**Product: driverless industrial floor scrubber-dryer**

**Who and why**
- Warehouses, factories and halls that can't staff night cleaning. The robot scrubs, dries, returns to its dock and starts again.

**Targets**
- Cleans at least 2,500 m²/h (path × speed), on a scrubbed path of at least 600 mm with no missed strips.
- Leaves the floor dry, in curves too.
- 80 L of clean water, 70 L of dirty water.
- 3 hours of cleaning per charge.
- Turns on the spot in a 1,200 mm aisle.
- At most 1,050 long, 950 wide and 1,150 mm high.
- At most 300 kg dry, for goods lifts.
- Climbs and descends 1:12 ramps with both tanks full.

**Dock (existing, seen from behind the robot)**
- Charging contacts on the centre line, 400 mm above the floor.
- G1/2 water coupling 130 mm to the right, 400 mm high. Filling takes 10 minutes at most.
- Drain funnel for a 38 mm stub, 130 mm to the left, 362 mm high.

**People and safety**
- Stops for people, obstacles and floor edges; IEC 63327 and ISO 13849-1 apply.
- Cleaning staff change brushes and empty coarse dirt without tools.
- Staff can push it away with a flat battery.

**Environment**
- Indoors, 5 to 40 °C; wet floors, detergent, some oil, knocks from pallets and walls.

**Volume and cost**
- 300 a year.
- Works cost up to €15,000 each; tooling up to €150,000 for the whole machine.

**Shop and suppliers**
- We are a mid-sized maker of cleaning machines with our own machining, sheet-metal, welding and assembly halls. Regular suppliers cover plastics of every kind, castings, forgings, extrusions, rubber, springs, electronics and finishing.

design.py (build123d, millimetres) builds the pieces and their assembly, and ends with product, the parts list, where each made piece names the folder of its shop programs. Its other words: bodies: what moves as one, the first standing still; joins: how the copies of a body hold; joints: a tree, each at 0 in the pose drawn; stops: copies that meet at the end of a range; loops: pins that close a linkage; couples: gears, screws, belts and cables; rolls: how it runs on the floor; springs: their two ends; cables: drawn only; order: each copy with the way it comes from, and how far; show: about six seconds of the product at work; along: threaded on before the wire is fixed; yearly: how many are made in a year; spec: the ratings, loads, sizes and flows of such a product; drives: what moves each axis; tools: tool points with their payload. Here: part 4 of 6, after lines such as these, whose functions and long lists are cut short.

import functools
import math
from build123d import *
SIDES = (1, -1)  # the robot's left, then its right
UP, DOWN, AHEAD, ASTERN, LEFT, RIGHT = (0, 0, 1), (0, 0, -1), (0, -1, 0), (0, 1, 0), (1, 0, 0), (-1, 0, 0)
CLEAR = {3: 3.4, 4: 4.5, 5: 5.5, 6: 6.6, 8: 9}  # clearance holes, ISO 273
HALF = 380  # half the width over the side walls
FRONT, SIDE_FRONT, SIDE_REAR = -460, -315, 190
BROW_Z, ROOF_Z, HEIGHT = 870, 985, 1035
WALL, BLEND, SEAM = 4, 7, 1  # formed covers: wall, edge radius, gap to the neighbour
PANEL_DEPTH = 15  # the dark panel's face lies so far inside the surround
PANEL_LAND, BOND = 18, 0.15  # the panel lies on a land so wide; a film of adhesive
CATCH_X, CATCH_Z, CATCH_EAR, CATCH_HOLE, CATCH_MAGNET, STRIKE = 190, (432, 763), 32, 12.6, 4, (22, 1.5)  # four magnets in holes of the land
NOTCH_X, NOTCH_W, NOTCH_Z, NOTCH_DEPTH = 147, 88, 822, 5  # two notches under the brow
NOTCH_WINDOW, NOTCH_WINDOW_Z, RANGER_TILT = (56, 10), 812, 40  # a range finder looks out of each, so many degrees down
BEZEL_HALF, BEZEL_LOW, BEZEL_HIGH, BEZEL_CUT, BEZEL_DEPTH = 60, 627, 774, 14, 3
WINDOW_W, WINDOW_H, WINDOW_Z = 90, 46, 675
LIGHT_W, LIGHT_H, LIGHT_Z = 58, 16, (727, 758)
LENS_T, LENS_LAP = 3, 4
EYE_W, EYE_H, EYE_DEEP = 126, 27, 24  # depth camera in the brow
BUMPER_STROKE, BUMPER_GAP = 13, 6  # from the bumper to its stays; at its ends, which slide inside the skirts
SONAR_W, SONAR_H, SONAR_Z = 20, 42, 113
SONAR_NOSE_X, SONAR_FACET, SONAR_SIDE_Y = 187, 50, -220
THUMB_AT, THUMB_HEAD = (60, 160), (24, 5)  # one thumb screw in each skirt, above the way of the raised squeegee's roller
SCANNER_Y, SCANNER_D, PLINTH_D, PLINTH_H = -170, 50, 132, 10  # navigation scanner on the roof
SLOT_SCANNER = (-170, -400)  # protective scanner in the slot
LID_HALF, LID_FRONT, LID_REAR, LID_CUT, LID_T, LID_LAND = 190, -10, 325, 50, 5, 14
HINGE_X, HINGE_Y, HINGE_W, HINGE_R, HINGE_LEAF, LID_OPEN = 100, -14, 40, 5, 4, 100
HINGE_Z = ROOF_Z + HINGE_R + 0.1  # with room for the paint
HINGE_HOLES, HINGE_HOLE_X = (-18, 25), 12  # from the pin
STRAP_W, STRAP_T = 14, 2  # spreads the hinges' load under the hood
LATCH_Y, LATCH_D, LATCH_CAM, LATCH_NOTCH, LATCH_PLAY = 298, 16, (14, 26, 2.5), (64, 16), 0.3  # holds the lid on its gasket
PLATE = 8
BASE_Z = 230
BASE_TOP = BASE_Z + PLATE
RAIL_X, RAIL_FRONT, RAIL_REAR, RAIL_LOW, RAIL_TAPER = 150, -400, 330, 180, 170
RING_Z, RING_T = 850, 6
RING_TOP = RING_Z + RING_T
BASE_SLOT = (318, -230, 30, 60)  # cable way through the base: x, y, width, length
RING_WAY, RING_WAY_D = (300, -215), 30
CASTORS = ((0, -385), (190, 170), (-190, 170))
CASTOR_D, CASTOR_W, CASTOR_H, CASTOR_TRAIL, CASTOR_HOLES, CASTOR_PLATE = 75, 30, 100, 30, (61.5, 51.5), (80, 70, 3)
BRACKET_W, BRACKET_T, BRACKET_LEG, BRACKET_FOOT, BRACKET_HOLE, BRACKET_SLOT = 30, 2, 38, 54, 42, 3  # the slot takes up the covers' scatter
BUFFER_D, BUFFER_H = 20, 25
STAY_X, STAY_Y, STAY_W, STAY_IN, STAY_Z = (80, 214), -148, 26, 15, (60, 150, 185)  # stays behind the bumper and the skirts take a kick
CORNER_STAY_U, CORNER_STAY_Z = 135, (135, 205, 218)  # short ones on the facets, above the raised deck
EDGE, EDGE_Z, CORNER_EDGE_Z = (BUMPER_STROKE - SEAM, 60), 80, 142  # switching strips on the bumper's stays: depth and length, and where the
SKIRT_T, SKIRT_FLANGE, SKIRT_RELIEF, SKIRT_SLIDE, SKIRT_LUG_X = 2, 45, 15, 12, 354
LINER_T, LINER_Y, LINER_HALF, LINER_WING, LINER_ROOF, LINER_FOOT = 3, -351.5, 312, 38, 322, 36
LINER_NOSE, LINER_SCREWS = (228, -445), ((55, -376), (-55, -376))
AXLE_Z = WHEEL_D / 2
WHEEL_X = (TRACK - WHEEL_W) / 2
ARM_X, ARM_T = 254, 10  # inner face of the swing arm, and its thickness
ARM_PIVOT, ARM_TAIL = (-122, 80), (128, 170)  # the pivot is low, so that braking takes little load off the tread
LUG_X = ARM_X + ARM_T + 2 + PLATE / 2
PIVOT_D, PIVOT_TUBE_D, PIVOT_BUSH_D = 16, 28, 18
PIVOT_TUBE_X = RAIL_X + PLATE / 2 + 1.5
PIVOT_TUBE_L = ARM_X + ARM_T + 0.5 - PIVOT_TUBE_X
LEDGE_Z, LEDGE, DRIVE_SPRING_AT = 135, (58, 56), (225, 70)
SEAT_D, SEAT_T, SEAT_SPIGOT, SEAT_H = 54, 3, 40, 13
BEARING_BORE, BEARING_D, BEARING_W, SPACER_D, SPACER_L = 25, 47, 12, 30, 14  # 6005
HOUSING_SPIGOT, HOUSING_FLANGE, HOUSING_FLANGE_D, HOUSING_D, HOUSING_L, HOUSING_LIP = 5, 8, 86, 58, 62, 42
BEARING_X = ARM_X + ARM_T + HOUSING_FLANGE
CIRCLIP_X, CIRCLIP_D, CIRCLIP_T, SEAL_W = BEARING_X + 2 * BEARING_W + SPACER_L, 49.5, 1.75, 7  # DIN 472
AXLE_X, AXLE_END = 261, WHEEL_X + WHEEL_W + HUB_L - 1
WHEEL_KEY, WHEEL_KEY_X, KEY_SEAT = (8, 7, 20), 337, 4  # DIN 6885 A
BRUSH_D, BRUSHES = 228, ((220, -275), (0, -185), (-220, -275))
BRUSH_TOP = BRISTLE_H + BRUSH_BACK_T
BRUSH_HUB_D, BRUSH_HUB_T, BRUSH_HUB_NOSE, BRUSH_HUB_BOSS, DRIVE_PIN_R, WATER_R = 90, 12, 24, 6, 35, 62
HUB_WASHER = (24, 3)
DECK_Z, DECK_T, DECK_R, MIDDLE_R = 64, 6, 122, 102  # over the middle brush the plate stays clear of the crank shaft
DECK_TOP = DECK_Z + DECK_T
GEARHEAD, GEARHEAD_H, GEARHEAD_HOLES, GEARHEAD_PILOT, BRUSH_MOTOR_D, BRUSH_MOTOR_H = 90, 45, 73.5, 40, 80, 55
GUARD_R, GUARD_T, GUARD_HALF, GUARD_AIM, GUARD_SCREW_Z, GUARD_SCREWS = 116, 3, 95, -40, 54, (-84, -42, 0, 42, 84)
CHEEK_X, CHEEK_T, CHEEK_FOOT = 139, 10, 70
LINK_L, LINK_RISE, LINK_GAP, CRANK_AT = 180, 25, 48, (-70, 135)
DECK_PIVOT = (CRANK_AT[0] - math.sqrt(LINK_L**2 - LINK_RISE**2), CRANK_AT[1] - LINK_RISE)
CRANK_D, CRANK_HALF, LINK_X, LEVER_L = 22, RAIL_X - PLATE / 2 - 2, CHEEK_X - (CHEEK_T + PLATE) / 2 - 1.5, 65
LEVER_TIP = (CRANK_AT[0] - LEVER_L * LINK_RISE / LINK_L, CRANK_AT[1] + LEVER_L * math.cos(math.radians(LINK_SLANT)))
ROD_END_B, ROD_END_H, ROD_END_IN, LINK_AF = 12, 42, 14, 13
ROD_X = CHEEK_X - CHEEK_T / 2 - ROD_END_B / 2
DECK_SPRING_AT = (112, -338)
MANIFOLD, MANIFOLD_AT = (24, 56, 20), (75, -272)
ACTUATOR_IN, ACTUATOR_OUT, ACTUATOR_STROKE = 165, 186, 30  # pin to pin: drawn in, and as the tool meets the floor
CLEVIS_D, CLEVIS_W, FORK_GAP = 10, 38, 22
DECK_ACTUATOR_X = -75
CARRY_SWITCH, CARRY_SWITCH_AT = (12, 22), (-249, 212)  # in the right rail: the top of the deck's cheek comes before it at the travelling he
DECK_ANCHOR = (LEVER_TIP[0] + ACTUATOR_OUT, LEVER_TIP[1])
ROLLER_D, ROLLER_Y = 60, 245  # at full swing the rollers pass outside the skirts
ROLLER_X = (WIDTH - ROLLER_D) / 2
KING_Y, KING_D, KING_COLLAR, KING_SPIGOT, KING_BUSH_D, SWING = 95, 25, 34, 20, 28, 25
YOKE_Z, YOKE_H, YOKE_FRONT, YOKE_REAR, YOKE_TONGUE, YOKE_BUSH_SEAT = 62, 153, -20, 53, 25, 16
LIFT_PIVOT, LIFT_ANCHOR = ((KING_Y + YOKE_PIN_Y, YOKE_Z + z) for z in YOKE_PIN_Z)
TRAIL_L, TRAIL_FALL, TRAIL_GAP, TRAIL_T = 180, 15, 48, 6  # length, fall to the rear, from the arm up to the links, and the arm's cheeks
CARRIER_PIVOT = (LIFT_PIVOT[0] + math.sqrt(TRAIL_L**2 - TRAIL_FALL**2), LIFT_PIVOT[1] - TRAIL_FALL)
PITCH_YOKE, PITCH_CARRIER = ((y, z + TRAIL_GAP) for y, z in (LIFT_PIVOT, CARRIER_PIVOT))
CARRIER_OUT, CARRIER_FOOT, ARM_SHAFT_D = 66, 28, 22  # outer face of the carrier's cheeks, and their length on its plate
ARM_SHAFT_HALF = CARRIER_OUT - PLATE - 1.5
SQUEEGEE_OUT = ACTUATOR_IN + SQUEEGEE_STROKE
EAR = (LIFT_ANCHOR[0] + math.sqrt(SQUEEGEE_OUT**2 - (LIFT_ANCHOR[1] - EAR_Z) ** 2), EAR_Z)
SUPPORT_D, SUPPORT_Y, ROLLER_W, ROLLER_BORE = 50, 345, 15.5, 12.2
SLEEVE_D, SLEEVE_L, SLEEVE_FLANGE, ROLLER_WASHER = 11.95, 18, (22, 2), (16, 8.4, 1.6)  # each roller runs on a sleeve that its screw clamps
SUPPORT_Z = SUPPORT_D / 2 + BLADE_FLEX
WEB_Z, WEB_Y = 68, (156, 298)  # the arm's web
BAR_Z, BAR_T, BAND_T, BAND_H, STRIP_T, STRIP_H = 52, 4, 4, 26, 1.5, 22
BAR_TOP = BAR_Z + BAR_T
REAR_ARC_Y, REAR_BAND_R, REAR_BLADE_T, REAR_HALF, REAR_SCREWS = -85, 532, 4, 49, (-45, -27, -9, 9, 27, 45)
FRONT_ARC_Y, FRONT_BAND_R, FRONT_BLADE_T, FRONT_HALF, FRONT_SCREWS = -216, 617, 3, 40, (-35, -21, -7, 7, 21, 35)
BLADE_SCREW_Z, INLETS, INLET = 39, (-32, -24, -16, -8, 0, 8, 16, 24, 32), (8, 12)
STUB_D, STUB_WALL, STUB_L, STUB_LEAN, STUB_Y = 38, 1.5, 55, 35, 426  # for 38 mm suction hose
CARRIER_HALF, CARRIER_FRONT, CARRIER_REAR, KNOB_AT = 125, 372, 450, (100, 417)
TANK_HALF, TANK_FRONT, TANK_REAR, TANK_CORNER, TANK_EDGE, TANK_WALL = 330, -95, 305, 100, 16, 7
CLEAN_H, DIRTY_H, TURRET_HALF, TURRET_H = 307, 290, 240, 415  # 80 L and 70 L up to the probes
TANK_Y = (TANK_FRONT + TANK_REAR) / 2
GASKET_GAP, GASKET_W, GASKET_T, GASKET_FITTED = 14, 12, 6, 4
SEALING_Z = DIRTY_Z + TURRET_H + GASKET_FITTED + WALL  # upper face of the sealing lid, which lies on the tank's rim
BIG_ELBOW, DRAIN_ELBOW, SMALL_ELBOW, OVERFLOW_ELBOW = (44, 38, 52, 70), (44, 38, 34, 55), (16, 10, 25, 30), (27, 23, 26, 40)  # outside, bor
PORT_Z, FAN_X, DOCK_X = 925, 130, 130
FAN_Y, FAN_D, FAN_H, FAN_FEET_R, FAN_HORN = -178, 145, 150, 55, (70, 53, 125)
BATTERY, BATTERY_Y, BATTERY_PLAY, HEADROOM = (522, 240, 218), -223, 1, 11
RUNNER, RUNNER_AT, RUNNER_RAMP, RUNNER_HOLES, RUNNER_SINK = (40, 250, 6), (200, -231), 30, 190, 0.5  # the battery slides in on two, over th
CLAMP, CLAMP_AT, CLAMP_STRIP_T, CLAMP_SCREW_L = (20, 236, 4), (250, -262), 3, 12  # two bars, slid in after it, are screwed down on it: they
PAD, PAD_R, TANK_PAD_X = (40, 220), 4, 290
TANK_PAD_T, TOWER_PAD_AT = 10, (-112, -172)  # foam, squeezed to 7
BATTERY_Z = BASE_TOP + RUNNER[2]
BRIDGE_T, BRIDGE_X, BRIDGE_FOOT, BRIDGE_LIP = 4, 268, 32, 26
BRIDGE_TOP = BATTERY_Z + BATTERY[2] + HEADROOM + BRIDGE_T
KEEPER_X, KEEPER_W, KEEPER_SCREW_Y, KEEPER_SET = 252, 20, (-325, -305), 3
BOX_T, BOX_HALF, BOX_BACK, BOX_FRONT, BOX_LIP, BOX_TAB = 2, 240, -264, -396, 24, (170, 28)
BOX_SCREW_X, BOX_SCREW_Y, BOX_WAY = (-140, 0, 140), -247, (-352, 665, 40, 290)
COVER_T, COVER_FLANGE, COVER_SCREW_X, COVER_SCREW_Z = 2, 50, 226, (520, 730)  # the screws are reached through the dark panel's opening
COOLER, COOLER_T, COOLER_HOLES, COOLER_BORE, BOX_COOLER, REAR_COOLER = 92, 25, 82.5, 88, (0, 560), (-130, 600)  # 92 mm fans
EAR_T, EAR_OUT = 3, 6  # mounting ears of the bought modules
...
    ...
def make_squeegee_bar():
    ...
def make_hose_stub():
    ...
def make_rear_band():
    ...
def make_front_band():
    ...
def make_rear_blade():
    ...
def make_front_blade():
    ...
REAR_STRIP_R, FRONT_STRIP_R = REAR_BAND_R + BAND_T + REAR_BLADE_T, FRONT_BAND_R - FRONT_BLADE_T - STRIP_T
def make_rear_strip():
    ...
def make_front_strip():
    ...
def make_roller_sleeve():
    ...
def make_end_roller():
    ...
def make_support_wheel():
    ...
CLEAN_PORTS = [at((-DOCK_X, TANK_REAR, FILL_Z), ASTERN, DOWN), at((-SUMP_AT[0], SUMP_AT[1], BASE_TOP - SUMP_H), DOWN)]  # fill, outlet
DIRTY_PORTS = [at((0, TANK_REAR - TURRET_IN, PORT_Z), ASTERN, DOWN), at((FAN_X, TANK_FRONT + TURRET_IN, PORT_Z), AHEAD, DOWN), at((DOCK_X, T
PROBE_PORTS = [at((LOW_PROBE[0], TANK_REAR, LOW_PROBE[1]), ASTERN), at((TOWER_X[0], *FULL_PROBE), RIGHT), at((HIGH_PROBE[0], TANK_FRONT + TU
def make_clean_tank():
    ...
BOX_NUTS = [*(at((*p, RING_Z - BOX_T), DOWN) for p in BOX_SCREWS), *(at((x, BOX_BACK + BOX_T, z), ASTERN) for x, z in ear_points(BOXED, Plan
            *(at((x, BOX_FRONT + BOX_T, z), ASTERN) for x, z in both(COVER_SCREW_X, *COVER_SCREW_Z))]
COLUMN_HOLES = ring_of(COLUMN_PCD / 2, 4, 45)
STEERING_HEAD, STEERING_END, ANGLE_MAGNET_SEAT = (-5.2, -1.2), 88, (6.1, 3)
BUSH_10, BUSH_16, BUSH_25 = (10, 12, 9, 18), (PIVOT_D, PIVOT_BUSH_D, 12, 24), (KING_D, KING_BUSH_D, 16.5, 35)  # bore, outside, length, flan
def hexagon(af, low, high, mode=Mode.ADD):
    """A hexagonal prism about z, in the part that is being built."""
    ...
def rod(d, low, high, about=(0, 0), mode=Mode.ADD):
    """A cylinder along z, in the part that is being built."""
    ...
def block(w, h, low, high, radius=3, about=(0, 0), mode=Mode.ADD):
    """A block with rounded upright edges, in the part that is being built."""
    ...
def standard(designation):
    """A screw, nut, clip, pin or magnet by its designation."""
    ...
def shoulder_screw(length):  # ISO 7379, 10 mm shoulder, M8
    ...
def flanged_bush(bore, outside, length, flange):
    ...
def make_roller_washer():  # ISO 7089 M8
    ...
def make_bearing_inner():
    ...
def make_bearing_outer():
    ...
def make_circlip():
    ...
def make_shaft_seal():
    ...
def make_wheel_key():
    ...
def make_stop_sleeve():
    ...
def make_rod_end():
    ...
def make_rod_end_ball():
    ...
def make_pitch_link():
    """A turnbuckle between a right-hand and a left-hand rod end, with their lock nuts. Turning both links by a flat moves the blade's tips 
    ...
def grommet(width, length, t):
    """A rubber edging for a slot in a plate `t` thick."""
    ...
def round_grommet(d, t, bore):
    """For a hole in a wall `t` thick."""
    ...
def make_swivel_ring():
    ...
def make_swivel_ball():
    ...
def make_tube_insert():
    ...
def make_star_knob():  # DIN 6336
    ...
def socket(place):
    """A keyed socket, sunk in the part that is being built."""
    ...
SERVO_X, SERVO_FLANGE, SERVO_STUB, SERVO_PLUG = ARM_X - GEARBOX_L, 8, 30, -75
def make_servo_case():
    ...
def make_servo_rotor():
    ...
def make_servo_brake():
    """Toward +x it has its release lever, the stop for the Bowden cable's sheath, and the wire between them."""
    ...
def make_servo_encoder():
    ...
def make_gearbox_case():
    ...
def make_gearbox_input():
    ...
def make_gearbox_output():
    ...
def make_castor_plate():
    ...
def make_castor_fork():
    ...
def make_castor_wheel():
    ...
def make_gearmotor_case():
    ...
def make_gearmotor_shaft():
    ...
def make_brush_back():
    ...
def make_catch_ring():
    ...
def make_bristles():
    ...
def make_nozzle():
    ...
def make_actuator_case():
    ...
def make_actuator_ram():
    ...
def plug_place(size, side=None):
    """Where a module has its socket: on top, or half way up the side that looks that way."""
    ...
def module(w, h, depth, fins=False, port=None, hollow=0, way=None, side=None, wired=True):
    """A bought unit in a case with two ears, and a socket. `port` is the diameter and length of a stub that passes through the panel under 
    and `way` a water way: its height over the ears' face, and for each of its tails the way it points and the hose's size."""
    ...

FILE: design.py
def make_drain_valve():
    """Its stub takes the dock's funnel or a 38 mm hose, and the knob beside it opens it by hand."""
    x, y, d = OVERRIDE
    with BuildPart() as valve:
        add(module(*DRAIN_VALVE, port=(STUB_D, 32), way=(REAR_PANEL_Y - TANK_REAR - DRAIN_ELBOW[2], (ASTERN, 38)), side=LEFT))
        rod(d, -22, 0, (x, y))
        with Locations(*((x + side * d / 2, y, -22) for side in SIDES)):
            Box(d - 5, d, 24, mode=Mode.SUBTRACT)
    return valve.part

def make_isolator():
    with BuildPart() as isolator:
        add(module(*ISOLATOR, side=LEFT))
        rod(ISOLATOR_KNOB, -LINER_T - 4, 0)
        block(ISOLATOR_KNOB - 2, 10, -LINER_T - 22, -LINER_T - 4)
    return isolator.part


def make_charge_relay():
    with BuildPart() as relay:
        add(module(*CHARGE_RELAY, side=RIGHT))
        socket(plug_place(CHARGE_RELAY, LEFT))
    return relay.part


def make_charge_socket():
    """Its contacts are sunk behind a screw cap."""
    depth = CHARGE_SOCKET[2]
    with BuildPart() as inlet:
        add(module(*CHARGE_SOCKET, wired=False))
        rod(36, depth, depth + 8)
        block(28, 4, depth + 8, depth + 14, 1)
    return inlet.part


def make_carry_switch():
    """Its face is flush with the rail's, 2 from the deck's cheek."""
    d, length = CARRY_SWITCH
    return turned((0, 0), (d - 1, 0), (d, 0.5), (d, length), (0, length))


def make_carry_switch_nut():
    with BuildPart() as nut:
        hexagon(17, PLATE, PLATE + 4)
        holes(CARRY_SWITCH[0], [(0, 0)])
    return nut.part


def make_drop_sensor():
    depth = DROP_SENSOR[2]
    with BuildPart() as sensor:
        add(module(*DROP_SENSOR, side=AHEAD))
        for point in both(7, 0):
            rod(8, depth - 1, depth, point, Mode.SUBTRACT)
    return sensor.part


RANGER_DEPTH, RANGER_H, RANGER_PAD = 36, 40, 17


def ranger_plug(side):
    return at((side * (NOTCH_WINDOW[0] / 2 + 2), RANGER_H / 2 - 6, 12 - RANGER_DEPTH), (side, 0, 0), ASTERN)


def make_range_finder():
    """About the middle of its window, on the nose's face. Window and optics look down, and a pad above the notch is bonded to the surround."""
    w, h = NOTCH_WINDOW
    with BuildPart() as finder:
        block(w + 4, RANGER_H, -RANGER_DEPTH, -PANEL_DEPTH + 1, about=(0, RANGER_H / 2 - 6))
        block(w + 4, RANGER_H - 6 - RANGER_PAD, -PANEL_DEPTH + 1, -WALL, about=(0, (RANGER_H - 6 + RANGER_PAD) / 2))
        with BuildSketch(Plane.XY.offset(-PANEL_DEPTH + 1)):
            SlotOverall(w - SEAM, h - SEAM)
        extrude(amount=PANEL_DEPTH - 1)
        split(bisect_by=Plane.XY.rotated((RANGER_TILT, 0, 0)).move(Pos(0, (h - SEAM) / 2)), keep=Keep.BOTTOM)
        for side in SIDES:  # in and out
            socket(ranger_plug(side))
    return finder.part


def make_bumper_switch():
    depth, length = EDGE
    with BuildPart() as strip:
        with BuildSketch() as section:
            Rectangle(PLATE, depth, align=(Align.CENTER, Align.MAX))
            fillet(section.vertices().group_by(Axis.Y)[0], 3)
        extrude(amount=length)
    return strip.part


MANIFOLD_TAPS = (-21, 7, -7, 21)  # left, middle and right brush, and the inlet


def make_manifold():
    w, h, depth = MANIFOLD
    with BuildPart() as manifold:
        block(w, h, 0, depth)
        block(w + 4 * EAR_OUT, 16, 0, EAR_T)
        holes(CLEAR[4], both(w / 2 + EAR_OUT, 0))
        block(8, h - 6, 4, 10, mode=Mode.SUBTRACT)
        for y in MANIFOLD_TAPS:
            rod(6, 6, depth, (0, y), Mode.SUBTRACT)
    return manifold.part


def make_charging_plate():
    w, h, depth = CHARGER
    with BuildPart() as plate:
        add(module(w, h, depth - 3, wired=False))
        for point in both(w / 4, 0):
            block(30, h - 16, depth - 3, depth, 4, point)
        rod(8, depth - 3, depth - 1)  # the pilot makes last and breaks first
    return plate.part


def make_display():
    w, h, depth = DISPLAY
    with BuildPart() as display:
        block(w, h, 0, depth)
        block(w - 16, h - 16, depth - 1, depth, mode=Mode.SUBTRACT)
        socket(Pos(DISPLAY_PLUG, 0))
    return display.part


def scanner(height):
    """A square foot, and a round head with a window all round."""
    w, h, base = SCANNER_BASE
    with BuildPart() as unit:
        block(w, h, 0, base, 6)
        add(turned((0, base), (SCANNER_D, base), (SCANNER_D, height - 30), (SCANNER_D - 3, height - 29), (SCANNER_D - 7, height - 10), (SCANNER_D - 4, height - 9), (SCANNER_D - 4, height - 2), (SCANNER_D - 8, height), (0, height)))
        for point in both(SCANNER_HOLES / 2, 0):
            rod(4, 0, 8, point, Mode.SUBTRACT)
        socket(Pos(0, 0, 0))
    return unit.part


def make_brow_camera():
    with BuildPart() as camera:
        with BuildSketch(NOSE.offset(-1)):
            with Locations((0, BROW_Z)):
                SlotOverall(EYE_W, EYE_H)
        extrude(amount=1 - EYE_DEEP)
        block(EYE_W - EYE_H, 34, RING_TOP, RING_TOP + EAR_T, about=(0, EYE_SCREWS[0][1] - 9))
        holes(CLEAR[4], EYE_SCREWS)
        with Locations(*(at((x, FRONT + 1, BROW_Z), AHEAD) for x in (-42, -14, 14, 42))):
            Cylinder(6, 2, mode=Mode.SUBTRACT)
        socket(at((0, FRONT + EYE_DEEP, BROW_Z), ASTERN))
    return camera.part


CAMERA_DEPTH, LIGHT_DEPTH, SONAR_DEPTH = 18, 8, 12


def make_window_camera():
    with BuildPart() as camera:
        block(WINDOW_W + 4, WINDOW_H + 4, -CAMERA_DEPTH, 0, 4)
        for point in both(22, 0):
            rod(18, 0, 2, point)
        socket(Pos(0, 0, -CAMERA_DEPTH))
    return camera.part


def make_light_bar():
    with BuildPart() as light:
        block(LIGHT_W + 10, LIGHT_H + 8, -LIGHT_DEPTH, 0)
        block(LIGHT_W, LIGHT_H, 0, WALL + 2, 3.5)
        socket(Pos(0, 0, -LIGHT_DEPTH - 2))
    return light.part


@functools.cache
def make_sonar():
    with BuildPart() as sonar:
        block(SONAR_W + 8, SONAR_H + 8, -SONAR_DEPTH, 0)
        with BuildSketch():
            SlotOverall(SONAR_H, SONAR_W, rotation=90)
        extrude(amount=WALL)
        for side in SIDES:
            rod(SONAR_W - 5, WALL - 1, WALL, (0, side * (SONAR_H - SONAR_W) / 2), Mode.SUBTRACT)
        socket(Pos(0, 0, -SONAR_DEPTH))
    return sonar.part


def hinge_leaf(way):
    """About the pin, which lies along x. The fixed leaf has the outer knuckles, the pin and the stop."""
    reach, r, middle = HINGE_HOLES[way > 0], HINGE_R, HINGE_W / 2
    with BuildPart() as leaf:
        add(room((-HINGE_W / 2, HINGE_W / 2), sorted((0, reach + 8 * way)), (-r, HINGE_LEAF - r)))
        Cylinder(r, HINGE_W, rotation=(0, 90, 0))
        if way < 0:
            with BuildSketch(Plane.YZ):
                face = [Vector(along, HINGE_LEAF - r).rotate(Axis.Z, LID_OPEN) for along in (0, 2 * r)]
                Polygon((-2 * r, HINGE_LEAF - r), (0, HINGE_LEAF - r), *((p.X, p.Y) for p in face), (-r, 2 * r), align=None)
            extrude(amount=HINGE_W / 2, both=True)
            Cylinder(r + 0.3, middle + 0.2, rotation=(0, 90, 0), mode=Mode.SUBTRACT)
            Cylinder(2, HINGE_W, rotation=(0, 90, 0))
        else:
            with Locations(*both(middle, 0)):
                Cylinder(r + 0.3, middle, rotation=(0, 90, 0), mode=Mode.SUBTRACT)
            holes(4.05, [(0, 0)], Plane.YZ)
        holes(4, both(HINGE_HOLE_X, reach))
    return leaf.part


LATCH_BARREL, LATCH_SPINDLE, LATCH_NUT, LATCH_GRIP = LID_T + 3.5, 8, 3, LID_T + WALL + LATCH_PLAY


def make_latch_body():
    return turned((LATCH_SPINDLE + 0.1, -LATCH_BARREL), (LATCH_D, -LATCH_BARREL), (LATCH_D, 0), (LATCH_D + 8, 0), (LATCH_D + 6, 2), (14.1, 2), (14.1, -1), (LATCH_SPINDLE + 0.1, -1))


def make_latch_spindle():
    with BuildPart() as spindle:
        rod(LATCH_SPINDLE, -LATCH_GRIP - 7, -1)
        rod(14, -1, 3)
        block(7, 36, 3, 16)  # wing knob, in line with the cam
    return spindle.part


def make_latch_nut():
    with BuildPart() as nut:
        hexagon(LATCH_D + 4, -LID_T - LATCH_NUT, -LID_T)
        holes(LATCH_D, [(0, 0)])
    return nut.part


def make_latch_cam():
    """Its leading edge is bent down, and draws the lid onto its gasket."""
    w, reach, t = LATCH_CAM
    with BuildPart() as cam:
        block(w, w + 6, -LATCH_GRIP - t, -LATCH_GRIP, 2, (0, 3))
        with BuildSketch(Plane.XZ.offset(-w / 2 - 2)):
            Polygon((-w / 2, -LATCH_GRIP), (0, -LATCH_GRIP), (w - 1, -LATCH_GRIP - 2 * t), (w - 1, -LATCH_GRIP - 3 * t), (0, -LATCH_GRIP - t), (-w / 2, -LATCH_GRIP - t), align=None)
        extrude(amount=w / 2 + 2 - reach)
        hexagon(13, -LATCH_GRIP - t - 4, -LATCH_GRIP - t)
        holes(LATCH_SPINDLE, [(0, 0)])
    return cam.part


def make_steering_wheel():
    hub, rim = COLUMN_L + 1.2, LENGTH + FRONT - REAR_FACE - STEERING_RIM / 2
    with BuildPart() as wheel:
        with Locations((0, 0, rim)):
            Torus((STEERING_D - STEERING_RIM) / 2, STEERING_RIM / 2)
            with PolarLocations(STEERING_D / 4 - 6, 3, start_angle=90):
                Box(STEERING_D / 2 - 12, 22, 10)
        rod(40, hub, rim + 8)
        rod(PIVOT_D, hub, STEERING_END + 1, mode=Mode.SUBTRACT)
        holes(CROSS_PIN_D, [(0, CROSS_PIN_AT)], Plane.YZ)
    return wheel.part


def switch_body(key):
    """For a 22 mm panel hole."""
    with BuildPart() as body:
        rod(29.5, 0, 11)
        rod(22, -13, 0)
        if key:
            block(20, 3, 11, 34, 1)
        else:
            rod(18.3, -1, 11, mode=Mode.SUBTRACT)
    return body.part


BUTTON_DEPTH = 36


def panel_device(kind):
    """Sealed, for a 22 mm panel hole, with its contacts in the barrel."""
    with BuildPart() as body:
        rod(29.5, 0, 4)
        rod(22, -13, 0)
        rod(19, -BUTTON_DEPTH, -13)
        if kind == "switch":
            block(8, 28, 4, 24)
        elif kind == "button":
            rod(18, 4, 7)
        elif kind == "squeeze":  # the fingers draw the flat bar along the stem to the fixed grip
            rod(12, 4, 82)
            block(16, 100, 44, 52, 6)
            with Locations((0, 0, 82)):
                Cylinder(11, 110, rotation=(90, 0, 0))
        else:
            for point in ring_of(7, 6):
                rod(3, 1, 4, point, Mode.SUBTRACT)
    return body.part


def make_stop_button():
    with BuildPart() as head:
        rod(40, 20, 39)
        fillet(head.edges().group_by(Axis.Z)[-1], 9.5)
        rod(18, 4, 20)
    return head.part


def make_switch_nut():
    with BuildPart() as nut:
        rod(29, -REAR_PANEL_T - 6, -REAR_PANEL_T)
        with PolarLocations(14.5, 12):
            Cylinder(1.5, 40, mode=Mode.SUBTRACT)
        holes(22, [(0, 0)])
    return nut.part


SWITCH_DEPTH = 47


def make_switch_contacts():
    with BuildPart() as contacts:
        block(29.5, 29.5, -19, -13, 2)
        block(19.7, 38, -SWITCH_DEPTH, -19, 1)
    return contacts.part


# ================================================================ where the copies sit
ACROSS, FLIP = (1, 0, 0), Rot(180, 0, 0)


def outward(x, y, z, way=1):
    """A place on each side, left first, whose z points out of the robot (or into it)."""
    return [at((side * x, y, z), (side * way, 0, 0)) for side in SIDES]


def on_axle(*xs):
    return [place for pair in zip(*(outward(x, 0, AXLE_Z) for x in xs)) for place in pair]


def level(points, z, way=UP):
    return [at((x, y, z), way) for x, y in points]


def within(frames, *places):
    """The same places in each of several frames."""
    return [frame * place for frame in frames for place in places]


def toward(x, start, end):
    """A place at x whose z points from one (y, z) to another, and whose x is the robot's right."""
    return at((x, *start), (0, end[0] - start[0], end[1] - start[1]), (-1, 0, 0))


def on_crank(x, tip):
    return at((x, *CRANK_AT), ACROSS, (0, tip[0] - CRANK_AT[0], tip[1] - CRANK_AT[1]))


RAIL_IN, ARM_OUT, CHEEK_IN = RAIL_X - PLATE / 2, ARM_X + ARM_T, CHEEK_X - CHEEK_T / 2
ROD_FRAME, ROD_DECK = ((y, z + LINK_GAP) for y, z in (CRANK_AT, DECK_PIVOT))
ROD_ENDS = [toward(side * ROD_X, a, b) * FLIP for side in SIDES for a, b in ((ROD_FRAME, ROD_DECK), (ROD_DECK, ROD_FRAME))]
FORK_X = [DECK_ACTUATOR_X + side * (FORK_GAP + PLATE) / 2 for side in SIDES]
CLEVIS_PINS = [at((x + side * CLEVIS_W / 2, *eye), (side, 0, 0)) for x, eye, side in (
    (DECK_ACTUATOR_X, DECK_ANCHOR, -1), (DECK_ACTUATOR_X, LEVER_TIP, 1), (0, LIFT_ANCHOR, 1), (0, EAR, 1), (0, LIFT_PIVOT, 1))]
ACTUATORS = [toward(DECK_ACTUATOR_X, DECK_ANCHOR, LEVER_TIP), toward(0, LIFT_ANCHOR, EAR)]
ON_CASTORS, ON_BRUSHES = level(CASTORS, 0), level(BRUSHES, 0)
GUARDS = [Location((*BRUSHES[1 - side], 0), (0, 0, side * (GUARD_AIM - 90))) for side in SIDES]
REAR_ARC, FRONT_ARC = Pos(0, REAR_ARC_Y), Pos(0, FRONT_ARC_Y)
SPRING_SEATS = [*level(both(*DRIVE_SPRING_AT), LEDGE_Z + PLATE), *level(both(*DECK_SPRING_AT), DECK_TOP), *level(both(*DRIVE_SPRING_AT) + both(*DECK_SPRING_AT), BASE_Z, DOWN)]
ROLLERS, SUPPORTS = level(both(ROLLER_X, ROLLER_Y), BAR_TOP), outward(CARRIER_OUT, SUPPORT_Y, SUPPORT_Z)
ROLLER_BACKS = within(SUPPORTS, Pos(0, 0, -PLATE) * FLIP) + within(ROLLERS, Pos(0, 0, -BAR_T) * FLIP)
PITCH_X = CARRIER_OUT + ROD_END_B / 2
PITCH_LINKS = [toward(side * PITCH_X, PITCH_YOKE, PITCH_CARRIER) * Rot(0, 0, 90) for side in SIDES]
CARRY_SEAT = at((-RAIL_IN, *CARRY_SWITCH_AT), RIGHT)
CLAMPS = level(both(CLAMP_AT[0], BATTERY_Y), BATTERY_Z + BATTERY[2])
COLUMN = at((0, REAR_FACE, STEERING_Z), ASTERN)
SWITCHES = [at((x, REAR_FACE, z), ASTERN) for x, z in SWITCH_POINTS]
HINGES, LATCH = level(both(HINGE_X, HINGE_Y), HINGE_Z), Pos(0, LATCH_Y, ROOF_Z)
FAN = Pos(FAN_X, FAN_Y, BRIDGE_TOP + BUFFER_H)
BOARD_POSTS = [at((x, BOX_BACK, z), AHEAD) for x, z in grid(*BOARD_HOLES, BOARD_AT)]
BEZEL = NOSE.offset(-PANEL_DEPTH - BEZEL_DEPTH - WALL).location  # the back of the dark panel's sunk field
SCANNER_SEAT, SLOT_SCANNER_SEAT = Pos(0, SCANNER_Y, MAST_TOP), at((*SLOT_SCANNER, LINER_ROOF), DOWN)
STUB = Location((0, STUB_Y, BAR_TOP), (STUB_LEAN, 0, 0))
FLOAT_SEAT = DIRTY_PORTS[1] * Pos(0, 0, -TANK_WALL - 4)
BATTERY_SEAT, BOARD_SEAT = Pos(0, BATTERY_Y, BATTERY_Z), at((BOARD_AT[0], BOX_BACK - BOARD_POST, BOARD_AT[1]), AHEAD)
NOSE_STAYS = [Pos(side * x, FRONT + WALL + BUMPER_STROKE) for x in STAY_X for side in SIDES]
CORNER_STAYS = brackets(FACET, SIDES, [CORNER_STAY_U], WALL + BUMPER_STROKE, 0, UP)
CATCH_SEATS = [at((x, FRONT + PANEL_DEPTH + WALL + BOND, z), ASTERN) for x, z in CATCHES]
COOLERS = [at((BOX_COOLER[0], BOX_FRONT, BOX_COOLER[1]), ASTERN), at((REAR_COOLER[0], REAR_PANEL_Y, REAR_COOLER[1]), AHEAD)]
SCREWED, SCREWED_ON = Pos(0, BRACKET_HOLE) * FLIP, Pos(0, BRACKET_HOLE, BRACKET_T)  # a cover bracket's screw, from either side of its foot

PLACES = {
    "Rail": level(both(RAIL_X, 0), 0),
    "Arm lug": level(both(LUG_X, 0), 0),
    "Arm stop": level(both(LUG_X, 0), 0),
    "Actuator lug": [Pos(x, 0) for x in FORK_X],
    "Castor leg": level(CASTORS, CASTOR_H + PLATE),
    "Castor foot": level(CASTORS, CASTOR_H),
    "Frame post": level(POSTS, BASE_TOP),
    "Tube insert": level(POSTS, RING_Z),
    "Swing stop pin": level(STOP_PINS, BASE_TOP - 1, DOWN),
    "Cover stay": [*NOSE_STAYS, *(Location((side * (HALF - SKIRT_T - SEAM), STAY_Y, 0), (0, 0, side * 90)) for side in SIDES)],
    "Corner stay": CORNER_STAYS,
    "Bumper switch": within(NOSE_STAYS, Pos(0, 0, EDGE_Z)) + within(CORNER_STAYS, Pos(0, 0, CORNER_EDGE_Z)),
    "Skirt lug": level(both(SKIRT_LUG_X, 0), 0),
    "Skirt peg": level(PEGS, BASE_Z),
    "Stripper pin": level(STRIPPERS[::2], BASE_Z),
    "Leading pin": level(STRIPPERS[1::2], BASE_Z),
    "Ring grommet": level(both(*RING_WAY), RING_Z),
    "Base grommet": [at((x, y, BASE_Z), UP, ASTERN) for x, y in both(*BASE_SLOT[:2])],
    "Ring screw": level(POSTS, RING_TOP),

    "Castor plate": ON_CASTORS,
    "Castor fork": ON_CASTORS,
    "Castor wheel": within(ON_CASTORS, at((0, CASTOR_TRAIL, CASTOR_D / 2), ACROSS)),
    "Castor screw": within(ON_CASTORS, *level(grid(*CASTOR_HOLES), CASTOR_H - CASTOR_PLATE[2], DOWN)),

    "Swing arm": level(both(ARM_X + ARM_T / 2, 0), 0),
    "Pivot tube": outward(PIVOT_TUBE_X, *ARM_PIVOT),
    "Spring ledge": [Location((side * DRIVE_SPRING_AT[0], DRIVE_SPRING_AT[1], LEDGE_Z), (0, 0, 90 - side * 90)) for side in SIDES],
    "Pivot bush": within(outward(PIVOT_TUBE_X, *ARM_PIVOT), FLIP, Pos(0, 0, PIVOT_TUBE_L)),
    "Pivot pin": outward(LUG_X + PLATE / 2, *ARM_PIVOT),
    "Pivot clip": outward(LUG_X + PLATE / 2 - PIVOT_GRIP, *ARM_PIVOT, -1),
    "Stop screw": outward(ARM_OUT, *ARM_TAIL),
    "Stop sleeve": outward(ARM_OUT + 0.25, *ARM_TAIL),
    "Spring seat": SPRING_SEATS,
    "Seat screw": within(SPRING_SEATS, Pos(0, 0, SEAT_H)),
    "Drive spring": within(SPRING_SEATS[:2], Pos(0, 0, SEAT_T)),
    **{name: on_axle(SERVO_X) for name in ("Servo case", "Servo rotor", "Servo encoder", "Gearbox case", "Gearbox input", "Gearbox output")},
    "Servo brake": [at((side * SERVO_X, 0, AXLE_Z), (side, 0, 0), ASTERN) for side in SIDES],
    "Servo screw": within(on_axle(SERVO_X), *level(SERVO_HOLES, -SERVO_FLANGE, DOWN)),
    "Bearing housing": on_axle(HOUSING_X),
    "Housing screw": within(on_axle(ARM_OUT + HOUSING_FLANGE), *level(SERVO_HOLES, 0)),
    "Axle": on_axle(AXLE_X),
    "Bearing inner ring": on_axle(BEARING_X, CIRCLIP_X - BEARING_W),
    "Bearing outer ring": on_axle(BEARING_X, CIRCLIP_X - BEARING_W),
    "Axle spacer": on_axle(BEARING_X + BEARING_W, CIRCLIP_X),
    "Circlip": on_axle(CIRCLIP_X),
    "Shaft seal": on_axle(HOUSING_X + HOUSING_L - SEAL_W),
    "Wheel key": within(on_axle(WHEEL_KEY_X), Pos(BEARING_BORE / 2 - KEY_SEAT, 0)),
    "Wheel core": on_axle(WHEEL_X),
    "Tread": on_axle(WHEEL_X),
    "End washer": [*on_axle(AXLE_END + 1), at((0, KING_Y, KING_FOOT), DOWN)],
    "End screw": [*on_axle(AXLE_END + 1 + WASHER_T), at((0, KING_Y, KING_FOOT - WASHER_T), DOWN)],

    "Crank link": [on_crank(side * LINK_X, DECK_PIVOT) for side in SIDES],
    "Crank lever": [on_crank(x, LEVER_TIP) for x in FORK_X],
    "Crank bush": outward(RAIL_IN, *CRANK_AT, -1),
    "Crank screw": outward(CRANK_HALF, *CRANK_AT),
    "Link bush": outward(LINK_X + PLATE / 2, *DECK_PIVOT),
    "Deck pivot screw": outward(CHEEK_IN, *DECK_PIVOT, -1),
    "Link rod": within(ROD_ENDS[::2], Pos(0, 0, ROD_END_IN - ROD_END_H) * FLIP),
    "Rod end": within(ROD_ENDS, Rot(0, 0, 90)),
    "Rod end ball": within(ROD_ENDS, Rot(0, 0, 90)),
    "Lock nut": within(ROD_ENDS, Pos(0, 0, ROD_END_IN - ROD_END_H)),
    "Link spacer": outward(ROD_X + ROD_END_B / 2, *ROD_FRAME),
    "Link frame screw": outward(ROD_X - ROD_END_B / 2, *ROD_FRAME, -1),
    "Link deck screw": outward(ROD_X - ROD_END_B / 2, *ROD_DECK, -1),
    "Actuator case": ACTUATORS,
    "Actuator ram": [ACTUATORS[0], ACTUATORS[1] * Pos(0, 0, SQUEEGEE_OUT - ACTUATOR_OUT)],
    "Clevis pin": CLEVIS_PINS,
    "Clevis clip": within(CLEVIS_PINS, Pos(0, 0, -CLEVIS_GRIP) * FLIP),

    "Deck cheek": level(both(CHEEK_X, 0), 0),
    "Guard rim": GUARDS,
    "Splash guard": GUARDS,
    "Guard strip": GUARDS,
    "Guard screw": within(GUARDS, *(radial(GUARD_R + BAND_T + GUARD_T + STRIP_T, angle, GUARD_SCREW_Z) for angle in GUARD_SCREWS)),
    "Deck spring": within(SPRING_SEATS[2:4], Pos(0, 0, SEAT_T)),
    "Brush motor case": [Location((*disc, DECK_TOP), (0, 0, turn)) for disc, turn in zip(BRUSHES, (0, -90, 0))],
    "Brush motor shaft": level(BRUSHES, DECK_TOP),
    "Brush motor screw": within(ON_BRUSHES, *level(grid(GEARHEAD_HOLES, GEARHEAD_HOLES), DECK_Z, DOWN)),
    "Brush hub": level(BRUSHES, BRUSH_TOP),
    "Drive pin": within(ON_BRUSHES, *level(DRIVE_PINS, BRUSH_TOP + BRUSH_HUB_T, DOWN)),
    "Hub magnet": within(ON_BRUSHES, *level(HUB_MAGNETS, BRUSH_TOP)),
    "Hub washer": level(BRUSHES, BRUSH_TOP + HUB_SEAT, DOWN),
    "Hub screw": level(BRUSHES, BRUSH_TOP + HUB_SEAT - HUB_WASHER[1], DOWN),
    "Brush back": ON_BRUSHES,
    "Brush catch ring": ON_BRUSHES,
    "Brush bristles": ON_BRUSHES,
    "Nozzle": level(NOZZLES, DECK_TOP),
    "Manifold screw": ear_screws(ON_DECK),

    "King pin bush": [at((0, KING_Y, YOKE_Z), DOWN), at((0, KING_Y, YOKE_Z + YOKE_H))],
    "Arm cheek": level(both((CLEVIS_W - TRAIL_T) / 2, 0), 0),
    "Carrier cheek": level(both(CARRIER_OUT - PLATE / 2, 0), 0),
    "Carrier bush": outward(CARRIER_OUT - PLATE, *CARRIER_PIVOT, -1),
    "Carrier screw": outward(ARM_SHAFT_HALF, *CARRIER_PIVOT),
    "Pitch link": PITCH_LINKS,
    "Pitch link ball": within(PITCH_LINKS, Location(), Pos(0, 0, TRAIL_L)),
    "Pitch yoke screw": outward(CARRIER_OUT + ROD_END_B, *PITCH_YOKE),
    "Pitch carrier screw": outward(CARRIER_OUT + ROD_END_B, *PITCH_CARRIER),
    "Roller sleeve": SUPPORTS + ROLLERS,
    "Support wheel": within(SUPPORTS, Pos(0, 0, SLEEVE_FLANGE[1] + 0.25)),
    "End roller": within(ROLLERS, Pos(0, 0, SLEEVE_FLANGE[1] + 0.25)),
    "Roller washer": within(SUPPORTS + ROLLERS, Pos(0, 0, SLEEVE_L)) + ROLLER_BACKS,
    "Roller screw": within(SUPPORTS + ROLLERS, Pos(0, 0, SLEEVE_L + ROLLER_WASHER[2])),
    "Roller nut": within(ROLLER_BACKS, Pos(0, 0, ROLLER_WASHER[2])),
    "Star knob": level(both(*KNOB_AT), BAR_TOP + BAR_T),
    "Weld nut": level(both(*KNOB_AT), BAR_Z, DOWN),
    "Rear blade screw": [REAR_ARC * radial(REAR_STRIP_R + STRIP_T, angle, BLADE_SCREW_Z) for angle in REAR_SCREWS],
    "Front blade screw": [FRONT_ARC * radial(FRONT_STRIP_R, angle, BLADE_SCREW_Z) * FLIP for angle in FRONT_SCREWS],

    "Feed elbow": CLEAN_PORTS,
    "Air elbow": DIRTY_PORTS[:2],
    "Drain elbow": DIRTY_PORTS[2:],
    "Level sensor": PROBE_PORTS,
    "Lid gasket": [Pos(0, 0, z - GASKET_T) for z in (SEALING_Z - WALL, ROOF_Z - LID_T)],
    "Battery runner": level(both(*RUNNER_AT), BASE_TOP),
    "Runner screw": level(RUNNER_SCREWS, BATTERY_Z - RUNNER_SINK),
    "Clamp strip": CLAMPS,
    "Battery clamp": within(CLAMPS, Pos(0, 0, CLAMP_STRIP_T)),
    "Clamp screw": level(both(*CLAMP_AT), BATTERY_Z + BATTERY[2] + CLAMP_STRIP_T + CLAMP[2] + CLAMP_SCREW_L),
    "Tank shim": level(both(TANK_PAD_X, TANK_Y), BASE_TOP + CLEAN_H),
    "Tank pad": [*level(both(TANK_PAD_X, TANK_Y), RING_Z, DOWN), at((*TOWER_PAD_AT, BRIDGE_TOP), UP, ASTERN)],
    "Drop sensor": [place for size, place in UNDERSLUNG[4:]],
    "Underside screw": ear_screws(UNDERSLUNG),
    "Fan buffer": level(FAN_FEET, BRIDGE_TOP),
    "Fan screw": level(FAN_FEET, BRIDGE_TOP - BRIDGE_T, DOWN),
    "Silencer screw": level(SILENCER_SCREWS, BASE_TOP + EAR_T),
    "Bridge screw": level(BRIDGE_SCREWS, BASE_TOP + BRIDGE_T),
    "Battery keeper": level(both(KEEPER_X, 0), 0),
    "Keeper screw": level(KEEPER_SCREWS, BRIDGE_TOP + BRIDGE_T),

    "Liner nut": level(screw_points(SURROUND_FEET), LINER_ROOF, DOWN),
    "Liner screw": level(LINER_SCREWS, BASE_TOP + LINER_T),
    "Isolator nut": level(ear_points(ON_LINER), LINER_ROOF, DOWN),
    "Isolator screw": ear_screws(ON_LINER),

    **IN_BOX,
    "Way grommet": outward(BOX_HALF - BOX_T, *BOX_WAY[:2]),
    "Module screw": ear_screws(BOXED),
    "Board standoff": BOARD_POSTS,
    "Board screw": within(BOARD_POSTS, Pos(0, 0, BOARD_POST + BOARD_T)),
    "Box foot screw": level(BOX_SCREWS, BRIDGE_TOP + BOX_T),
    "Box nut": BOX_NUTS,
    "Board nut": within(BOARD_POSTS, Pos(0, 0, -BOX_T) * FLIP),
    "Box head screw": level(BOX_SCREWS, RING_TOP),
    "Box cover screw": [at((x, BOX_FRONT - COVER_T, z), AHEAD) for x, z in both(COVER_SCREW_X, *COVER_SCREW_Z)],
    "Cooling fan": COOLERS,
    "Cooling fan screw": [fan * place for fan, t in zip(COOLERS, (COVER_T, REAR_PANEL_T)) for place in level(grid(COOLER_HOLES, COOLER_HOLES), -t, DOWN)],
    "Rear sonar": [at((x, REAR_PANEL_Y, z), ASTERN) for x, z in both(*REAR_SONAR)],
    "Panel nut": level(REAR_TAB_SCREWS, BASE_TOP + REAR_PANEL_T) + level(REAR_TAB_SCREWS, RING_Z - REAR_PANEL_T, DOWN),
    "Panel foot screw": level(REAR_TAB_SCREWS, BASE_Z, DOWN),
    "Panel head screw": level(REAR_TAB_SCREWS, RING_TOP),
    "Panel unit screw": ear_screws(ON_REAR_PANEL),
    "Column bush": within([COLUMN], FLIP, Pos(0, 0, COLUMN_L)),
    "Column screw": within([COLUMN], *level(COLUMN_HOLES, COLUMN_FLANGE[1])),
    "Mast screw": level(both(MAST_SCREW_X, SCANNER_Y), RING_TOP + MAST_T),
    "Scanner screw": within([SCANNER_SEAT, SLOT_SCANNER_SEAT], *level(both(SCANNER_HOLES / 2, 0), -MAST_T, DOWN)),
    "Radio screw": ear_screws(ON_RING),
    "Camera screw": level(EYE_SCREWS, RING_TOP + EAR_T),

    "Surround bracket": SURROUND_HEADS + SURROUND_FEET,
    "Surround screw": within(SURROUND_HEADS, SCREWED) + within(SURROUND_FEET, SCREWED_ON),
    "Range finder": [NOSE.location * Pos(*p) for p in both(NOTCH_X, NOTCH_WINDOW_Z)],
    "Panel magnet": CATCH_SEATS,
    "Strike": within(CATCH_SEATS, Pos(0, 0, CATCH_MAGNET)),
    "Side bracket": SIDE_HEADS[:2] + SIDE_FEET[:2] + SIDE_HEADS[2:] + SIDE_FEET[2:],
    "Side screw": within(SIDE_HEADS + SIDE_FEET, SCREWED),
    "Rear bracket": REAR_HEADS + REAR_FEET,
    "Rear screw": within(REAR_HEADS + REAR_FEET, SCREWED),
    "Bumper bracket": BUMPER_HANGERS,
    "Bumper buffer": within(BUMPER_HANGERS, SCREWED),
    "Bumper screw": within(BUMPER_HANGERS, SCREWED_ON),
    "Skirt standoff": outward(SKIRT_LUG_X + PLATE / 2, *THUMB_AT),
    "Skirt screw": outward(HALF, *THUMB_AT),
    "Sonar": [place * Pos(0, SONAR_Z) for side in SIDES for place in (
        NOSE.location * Pos(side * SONAR_NOSE_X, 0, -WALL), facet(side).location * Pos(side * SONAR_FACET, 0, -WALL), at((side * (HALF - SKIRT_T), SONAR_SIDE_Y, 0), (side, 0, 0), (0, side, 0)))],
    "Lens": [facet(1).location * Pos(0, 0, BOND), facet(-1).location * Pos(0, 0, BOND + LENS_T) * Rot(0, 180, 0)],
    "Lamp board": [facet(side).location * row * Pos(0, 0, -WALL - BOARD_T) for side in SIDES for row in lamp_rows(side)],
    "Light bar": [BEZEL * Pos(0, z) for z in LIGHT_Z],
    "Hood post": level(HOOD_POSTS, RING_TOP),
    "Post screw": level(HOOD_POSTS, RING_Z, DOWN),
    "Hood washer": level(HOOD_POSTS, ROOF_Z),
    "Hood screw": level(HOOD_POSTS, ROOF_Z + 1.6),
    "Hinge foot": HINGES,
    "Hinge leaf": HINGES,
    "Hinge foot screw": level(HOOD_HINGE_HOLES, ROOF_Z - WALL - STRAP_T, DOWN),
    "Hinge washer": level(LID_HINGE_HOLES, ROOF_Z - LID_T, DOWN),
    "Hinge leaf screw": level(LID_HINGE_HOLES, ROOF_Z - LID_T - 0.8, DOWN),
}

# The screws of wheels, brushes, lifts, squeegee and battery are set with threadlocker, and the drive pins with retaining compound. None is used near ABS or acrylic.
STANDARD = {name: designation for designation, names in {
    "ISO4762 M3x6": ["Board screw"],
    "ISO4762 M4x6": ["Box foot screw", "Box cover screw"],
    "ISO4762 M4x8": ["Manifold screw", "Underside screw", "Scanner screw", "Camera screw", "Radio screw", "Module screw", "Panel unit screw", "Keeper screw", "Isolator screw"],
    "ISO4762 M4x10": ["Box head screw", "Column screw"],
    "ISO4762 M5x12": ["Clamp screw"],
    "ISO4762 M5x20": ["Servo screw"],
    "ISO4762 M5x30": ["Housing screw"],
    "ISO4762 M6x14": ["Brush motor screw", "Bridge screw"],
    "ISO4762 M6x16": ["Hub screw", "Panel foot screw"],
    "ISO4762 M6x20": ["Seat screw"],
    "ISO4762 M8x20": ["Ring screw", "End screw", "Link deck screw", "Pitch carrier screw"],
    "ISO4762 M8x25": ["Pitch yoke screw"],
    "ISO4762 M8x12": ["Castor screw"],
    "ISO4762 M8x35": ["Link frame screw"],
    "ISO4762 M8x40": ["Roller screw"],
    "ISO10642 M4x12": ["Runner screw"],
    "ISO7380 M4x10": ["Guard screw", "Hinge foot screw", "Hinge leaf screw", "Rear blade screw", "Front blade screw", "Cooling fan screw"],
    "ISO7380 M6x10": ["Fan screw", "Silencer screw", "Liner screw", "Surround screw", "Side screw", "Rear screw", "Bumper screw", "Mast screw"],
    "ISO7380 M6x16": ["Post screw", "Hood screw", "Panel head screw"],
    "ISO7040 M8": ["Roller nut"],
    "ISO4035 M8": ["Lock nut"],
    "DIN6799 8": ["Clevis clip"],
    "DIN6799 12": ["Pivot clip"],
    "ISO2338 8x20": ["Drive pin"],
    "MAGNET 6x3": ["Angle magnet"],
    "MAGNET 12x4": ["Hub magnet", "Panel magnet"],
}.items() for name in names}

if __name__ == "__main__":
    assembly = Compound(children=[
        Pos(0, 0, BASE_Z) * make_base_plate(),  # Base plate-1
        Pos(0, 0, RING_Z) * make_top_ring(),  # Top ring-1
        Pos(0, KING_Y, KING_FOOT) * make_king_pin(),  # King pin-1
        *[place * make_rail() for place in PLACES["Rail"]],  # Rail
        *[place * make_arm_lug() for place in PLACES["Arm lug"]],  # Arm lug
        *[place * make_arm_stop() for place in PLACES["Arm stop"]],  # Arm stop
        *[place * make_actuator_lug() for place in PLACES["Actuator lug"]],  # Actuator lug
        *[place * make_castor_leg() for place in PLACES["Castor leg"]],  # Castor leg
        *[place * make_castor_foot() for place in PLACES["Castor foot"]],  # Castor foot
        *[place * make_frame_post() for place in PLACES["Frame post"]],  # Frame post
        *[place * make_tube_insert() for place in PLACES["Tube insert"]],  # Tube insert
        *[place * make_swing_stop_pin() for place in PLACES["Swing stop pin"]],  # Swing stop pin
        *[place * make_cover_stay() for place in PLACES["Cover stay"]],  # Cover stay
        *[place * make_corner_stay() for place in PLACES["Corner stay"]],  # Corner stay
        *[place * make_bumper_switch() for place in PLACES["Bumper switch"]],  # Bumper switch
        *[place * make_skirt_lug() for place in PLACES["Skirt lug"]],  # Skirt lug
        *[place * make_skirt_peg() for place in PLACES["Skirt peg"]],  # Skirt peg
        *[place * make_stripper_pin() for place in PLACES["Stripper pin"]],  # Stripper pin
        *[place * make_leading_pin() for place in PLACES["Leading pin"]],  # Leading pin
        CARRY_SEAT * make_carry_switch(),  # Carry switch-1
        CARRY_SEAT * make_carry_switch_nut(),  # Carry switch nut-1
        *[place * round_grommet(RING_WAY_D, RING_T, RING_WAY_D - 3) for place in PLACES["Ring grommet"]],  # Ring grommet
        *[place * grommet(*BASE_SLOT[2:], PLATE) for place in PLACES["Base grommet"]],  # Base grommet
        *[place * standard(STANDARD["Ring screw"]) for place in PLACES["Ring screw"]],  # Ring screw
        *[place * make_castor_plate() for place in PLACES["Castor plate"]],  # Castor plate
        *[place * make_castor_fork() for place in PLACES["Castor fork"]],  # Castor fork
        *[place * make_castor_wheel() for place in PLACES["Castor wheel"]],  # Castor wheel
        *[place * standard(STANDARD["Castor screw"]) for place in PLACES["Castor screw"]],  # Castor screw
        *[place * make_swing_arm() for place in PLACES["Swing arm"]],  # Swing arm
        *[place * make_pivot_tube() for place in PLACES["Pivot tube"]],  # Pivot tube
        *[place * make_spring_ledge() for place in PLACES["Spring ledge"]],  # Spring ledge
        *[place * flanged_bush(*BUSH_16) for place in PLACES["Pivot bush"]],  # Pivot bush
        *[place * make_pivot_pin() for place in PLACES["Pivot pin"]],  # Pivot pin
        *[place * standard(STANDARD["Pivot clip"]) for place in PLACES["Pivot clip"]],  # Pivot clip
        *[place * shoulder_screw(10) for place in PLACES["Stop screw"]],  # Stop screw
        *[place * make_stop_sleeve() for place in PLACES["Stop sleeve"]],  # Stop sleeve
        *[place * make_spring_seat() for place in PLACES["Spring seat"]],  # Spring seat
        *[place * standard(STANDARD["Seat screw"]) for place in PLACES["Seat screw"]],  # Seat screw
        *[place * make_drive_spring() for place in PLACES["Drive spring"]],  # Drive spring
        *[place * make_servo_case() for place in PLACES["Servo case"]],  # Servo case
        *[place * make_servo_rotor() for place in PLACES["Servo rotor"]],  # Servo rotor
        *[place * make_servo_brake() for place in PLACES["Servo brake"]],  # Servo brake
        *[place * make_servo_encoder() for place in PLACES["Servo encoder"]],  # Servo encoder
        *[place * make_gearbox_case() for place in PLACES["Gearbox case"]],  # Gearbox case
        *[place * make_gearbox_input() for place in PLACES["Gearbox input"]],  # Gearbox input
        *[place * make_gearbox_output() for place in PLACES["Gearbox output"]],  # Gearbox output
        *[place * standard(STANDARD["Servo screw"]) for place in PLACES["Servo screw"]],  # Servo screw
        *[place * make_bearing_housing() for place in PLACES["Bearing housing"]],  # Bearing housing
        *[place * standard(STANDARD["Housing screw"]) for place in PLACES["Housing screw"]],  # Housing screw
        *[place * make_axle() for place in PLACES["Axle"]],  # Axle
        *[place * make_bearing_inner() for place in PLACES["Bearing inner ring"]],  # Bearing inner ring
        *[place * make_bearing_outer() for place in PLACES["Bearing outer ring"]],  # Bearing outer ring
        *[place * make_axle_spacer() for place in PLACES["Axle spacer"]],  # Axle spacer
        *[place * make_circlip() for place in PLACES["Circlip"]],  # Circlip
        *[place * make_shaft_seal() for place in PLACES["Shaft seal"]],  # Shaft seal
        *[place * make_wheel_key() for place in PLACES["Wheel key"]],  # Wheel key
        *[place * make_wheel_core() for place in PLACES["Wheel core"]],  # Wheel core
        *[place * make_tread() for place in PLACES["Tread"]],  # Tread
        *[place * make_end_washer() for place in PLACES["End washer"]],  # End washer
        *[place * standard(STANDARD["End screw"]) for place in PLACES["End screw"]],  # End screw
        at((0, *CRANK_AT), ACROSS) * make_crank_shaft(),  # Crank shaft-1
        *[place * make_crank_link() for place in PLACES["Crank link"]],  # Crank link
        *[place * make_crank_lever() for place in PLACES["Crank lever"]],  # Crank lever
        *[place * flanged_bush(*BUSH_10) for place in PLACES["Crank bush"]],  # Crank bush
        *[place * shoulder_screw(12) for place in PLACES["Crank screw"]],  # Crank screw
        *[place * flanged_bush(*BUSH_10) for place in PLACES["Link bush"]],  # Link bush
        *[place * shoulder_screw(10) for place in PLACES["Deck pivot screw"]],  # Deck pivot screw
        *[place * make_link_rod() for place in PLACES["Link rod"]],  # Link rod
        *[place * make_rod_end() for place in PLACES["Rod end"]],  # Rod end
        *[place * make_rod_end_ball() for place in PLACES["Rod end ball"]],  # Rod end ball
        *[place * standard(STANDARD["Lock nut"]) for place in PLACES["Lock nut"]],  # Lock nut
        *[place * make_link_spacer() for place in PLACES["Link spacer"]],  # Link spacer
        *[place * standard(STANDARD["Link frame screw"]) for place in PLACES["Link frame screw"]],  # Link frame screw
        *[place * standard(STANDARD["Link deck screw"]) for place in PLACES["Link deck screw"]],  # Link deck screw
        *[place * make_actuator_case() for place in PLACES["Actuator case"]],  # Actuator case
        *[place * make_actuator_ram() for place in PLACES["Actuator ram"]],  # Actuator ram
        *[place * make_clevis_pin() for place in PLACES["Clevis pin"]],  # Clevis pin
        *[place * standard(STANDARD["Clevis clip"]) for place in PLACES["Clevis clip"]],  # Clevis clip
        Pos(0, 0, DECK_Z) * make_deck_plate(),  # Deck plate-1
        ON_DECK[0][1] * make_manifold(),  # Manifold-1
        *[place * make_deck_cheek() for place in PLACES["Deck cheek"]],  # Deck cheek
        *[place * make_guard_rim() for place in PLACES["Guard rim"]],  # Guard rim
        *[place * make_splash_guard() for place in PLACES["Splash guard"]],  # Splash guard
        *[place * make_guard_strip() for place in PLACES["Guard strip"]],  # Guard strip
        *[place * standard(STANDARD["Guard screw"]) for place in PLACES["Guard screw"]],  # Guard screw
        *[place * make_deck_spring() for place in PLACES["Deck spring"]],  # Deck spring
        *[place * make_gearmotor_case() for place in PLACES["Brush motor case"]],  # Brush motor case
        *[place * make_gearmotor_shaft() for place in PLACES["Brush motor shaft"]],  # Brush motor shaft
        *[place * standard(STANDARD["Brush motor screw"]) for place in PLACES["Brush motor screw"]],  # Brush motor screw
        *[place * make_brush_hub() for place in PLACES["Brush hub"]],  # Brush hub
        *[place * standard(STANDARD["Drive pin"]) for place in PLACES["Drive pin"]],  # Drive pin
        *[place * standard(STANDARD["Hub magnet"]) for place in PLACES["Hub magnet"]],  # Hub magnet
        *[place * make_hub_washer() for place in PLACES["Hub washer"]],  # Hub washer
        *[place * standard(STANDARD["Hub screw"]) for place in PLACES["Hub screw"]],  # Hub screw
        *[place * make_brush_back() for place in PLACES["Brush back"]],  # Brush back
        *[place * make_catch_ring() for place in PLACES["Brush catch ring"]],  # Brush catch ring
        *[place * make_bristles() for place in PLACES["Brush bristles"]],  # Brush bristles
        *[place * make_nozzle() for place in PLACES["Nozzle"]],  # Nozzle
        *[place * standard(STANDARD["Manifold screw"]) for place in PLACES["Manifold screw"]],  # Manifold screw
        Pos(0, KING_Y, YOKE_Z) * make_yoke(),  # Yoke-1
        at((0, *LIFT_PIVOT), ACROSS) * make_swivel_ring(),  # Swivel ring-1
        at((0, *LIFT_PIVOT), ACROSS) * make_swivel_ball(),  # Swivel ball-1
        at((0, *PITCH_YOKE), ACROSS) * make_link_bar(),  # Link bar-1
        Pos(0, 0, WEB_Z) * make_arm_web(),  # Arm web-1
        at((0, *CARRIER_PIVOT), ACROSS) * make_arm_shaft(),  # Arm shaft-1
        Pos(0, 0, BAR_TOP) * make_carrier_plate(),  # Carrier plate-1
        Pos(0, 0, BAR_Z) * make_squeegee_bar(),  # Squeegee bar-1
        STUB * make_hose_stub(),  # Hose stub-1
        REAR_ARC * make_rear_band(),  # Rear band-1
        REAR_ARC * make_rear_blade(),  # Rear blade-1
        REAR_ARC * make_rear_strip(),  # Rear strip-1
        FRONT_ARC * make_front_band(),  # Front band-1
        FRONT_ARC * make_front_blade(),  # Front blade-1
        FRONT_ARC * make_front_strip(),  # Front strip-1
        *[place * flanged_bush(*BUSH_25) for place in PLACES["King pin bush"]],  # King pin bush
        *[place * make_arm_cheek() for place in PLACES["Arm cheek"]],  # Arm cheek
        *[place * make_carrier_cheek() for place in PLACES["Carrier cheek"]],  # Carrier cheek
        *[place * flanged_bush(*BUSH_10) for place in PLACES["Carrier bush"]],  # Carrier bush
        *[place * shoulder_screw(10) for place in PLACES["Carrier screw"]],  # Carrier screw
        *[place * make_pitch_link() for place in PLACES["Pitch link"]],  # Pitch link
        *[place * make_rod_end_ball() for place in PLACES["Pitch link ball"]],  # Pitch link ball
        *[place * standard(STANDARD["Pitch yoke screw"]) for place in PLACES["Pitch yoke screw"]],  # Pitch yoke screw
        *[place * standard(STANDARD["Pitch carrier screw"]) for place in PLACES["Pitch carrier screw"]],  # Pitch carrier screw
        *[place * make_roller_sleeve() for place in PLACES["Roller sleeve"]],  # Roller sleeve
        *[place * make_roller_washer() for place in PLACES["Roller washer"]],  # Roller washer
        *[place * make_support_wheel() for place in PLACES["Support wheel"]],  # Support wheel
        *[place * make_end_roller() for place in PLACES["End roller"]],  # End roller
        *[place * standard(STANDARD["Roller screw"]) for place in PLACES["Roller screw"]],  # Roller screw
        *[place * standard(STANDARD["Roller nut"]) for place in PLACES["Roller nut"]],  # Roller nut
        *[place * make_star_knob() for place in PLACES["Star knob"]],  # Star knob
        *[place * standard("ISO4032 M8") for place in PLACES["Weld nut"]],  # Weld nut
        *[place * standard(STANDARD["Rear blade screw"]) for place in PLACES["Rear blade screw"]],  # Rear blade screw
        *[place * standard(STANDARD["Front blade screw"]) for place in PLACES["Front blade screw"]],  # Front blade screw
        Pos(0, 0, BASE_TOP) * make_clean_tank(),  # Clean tank-1
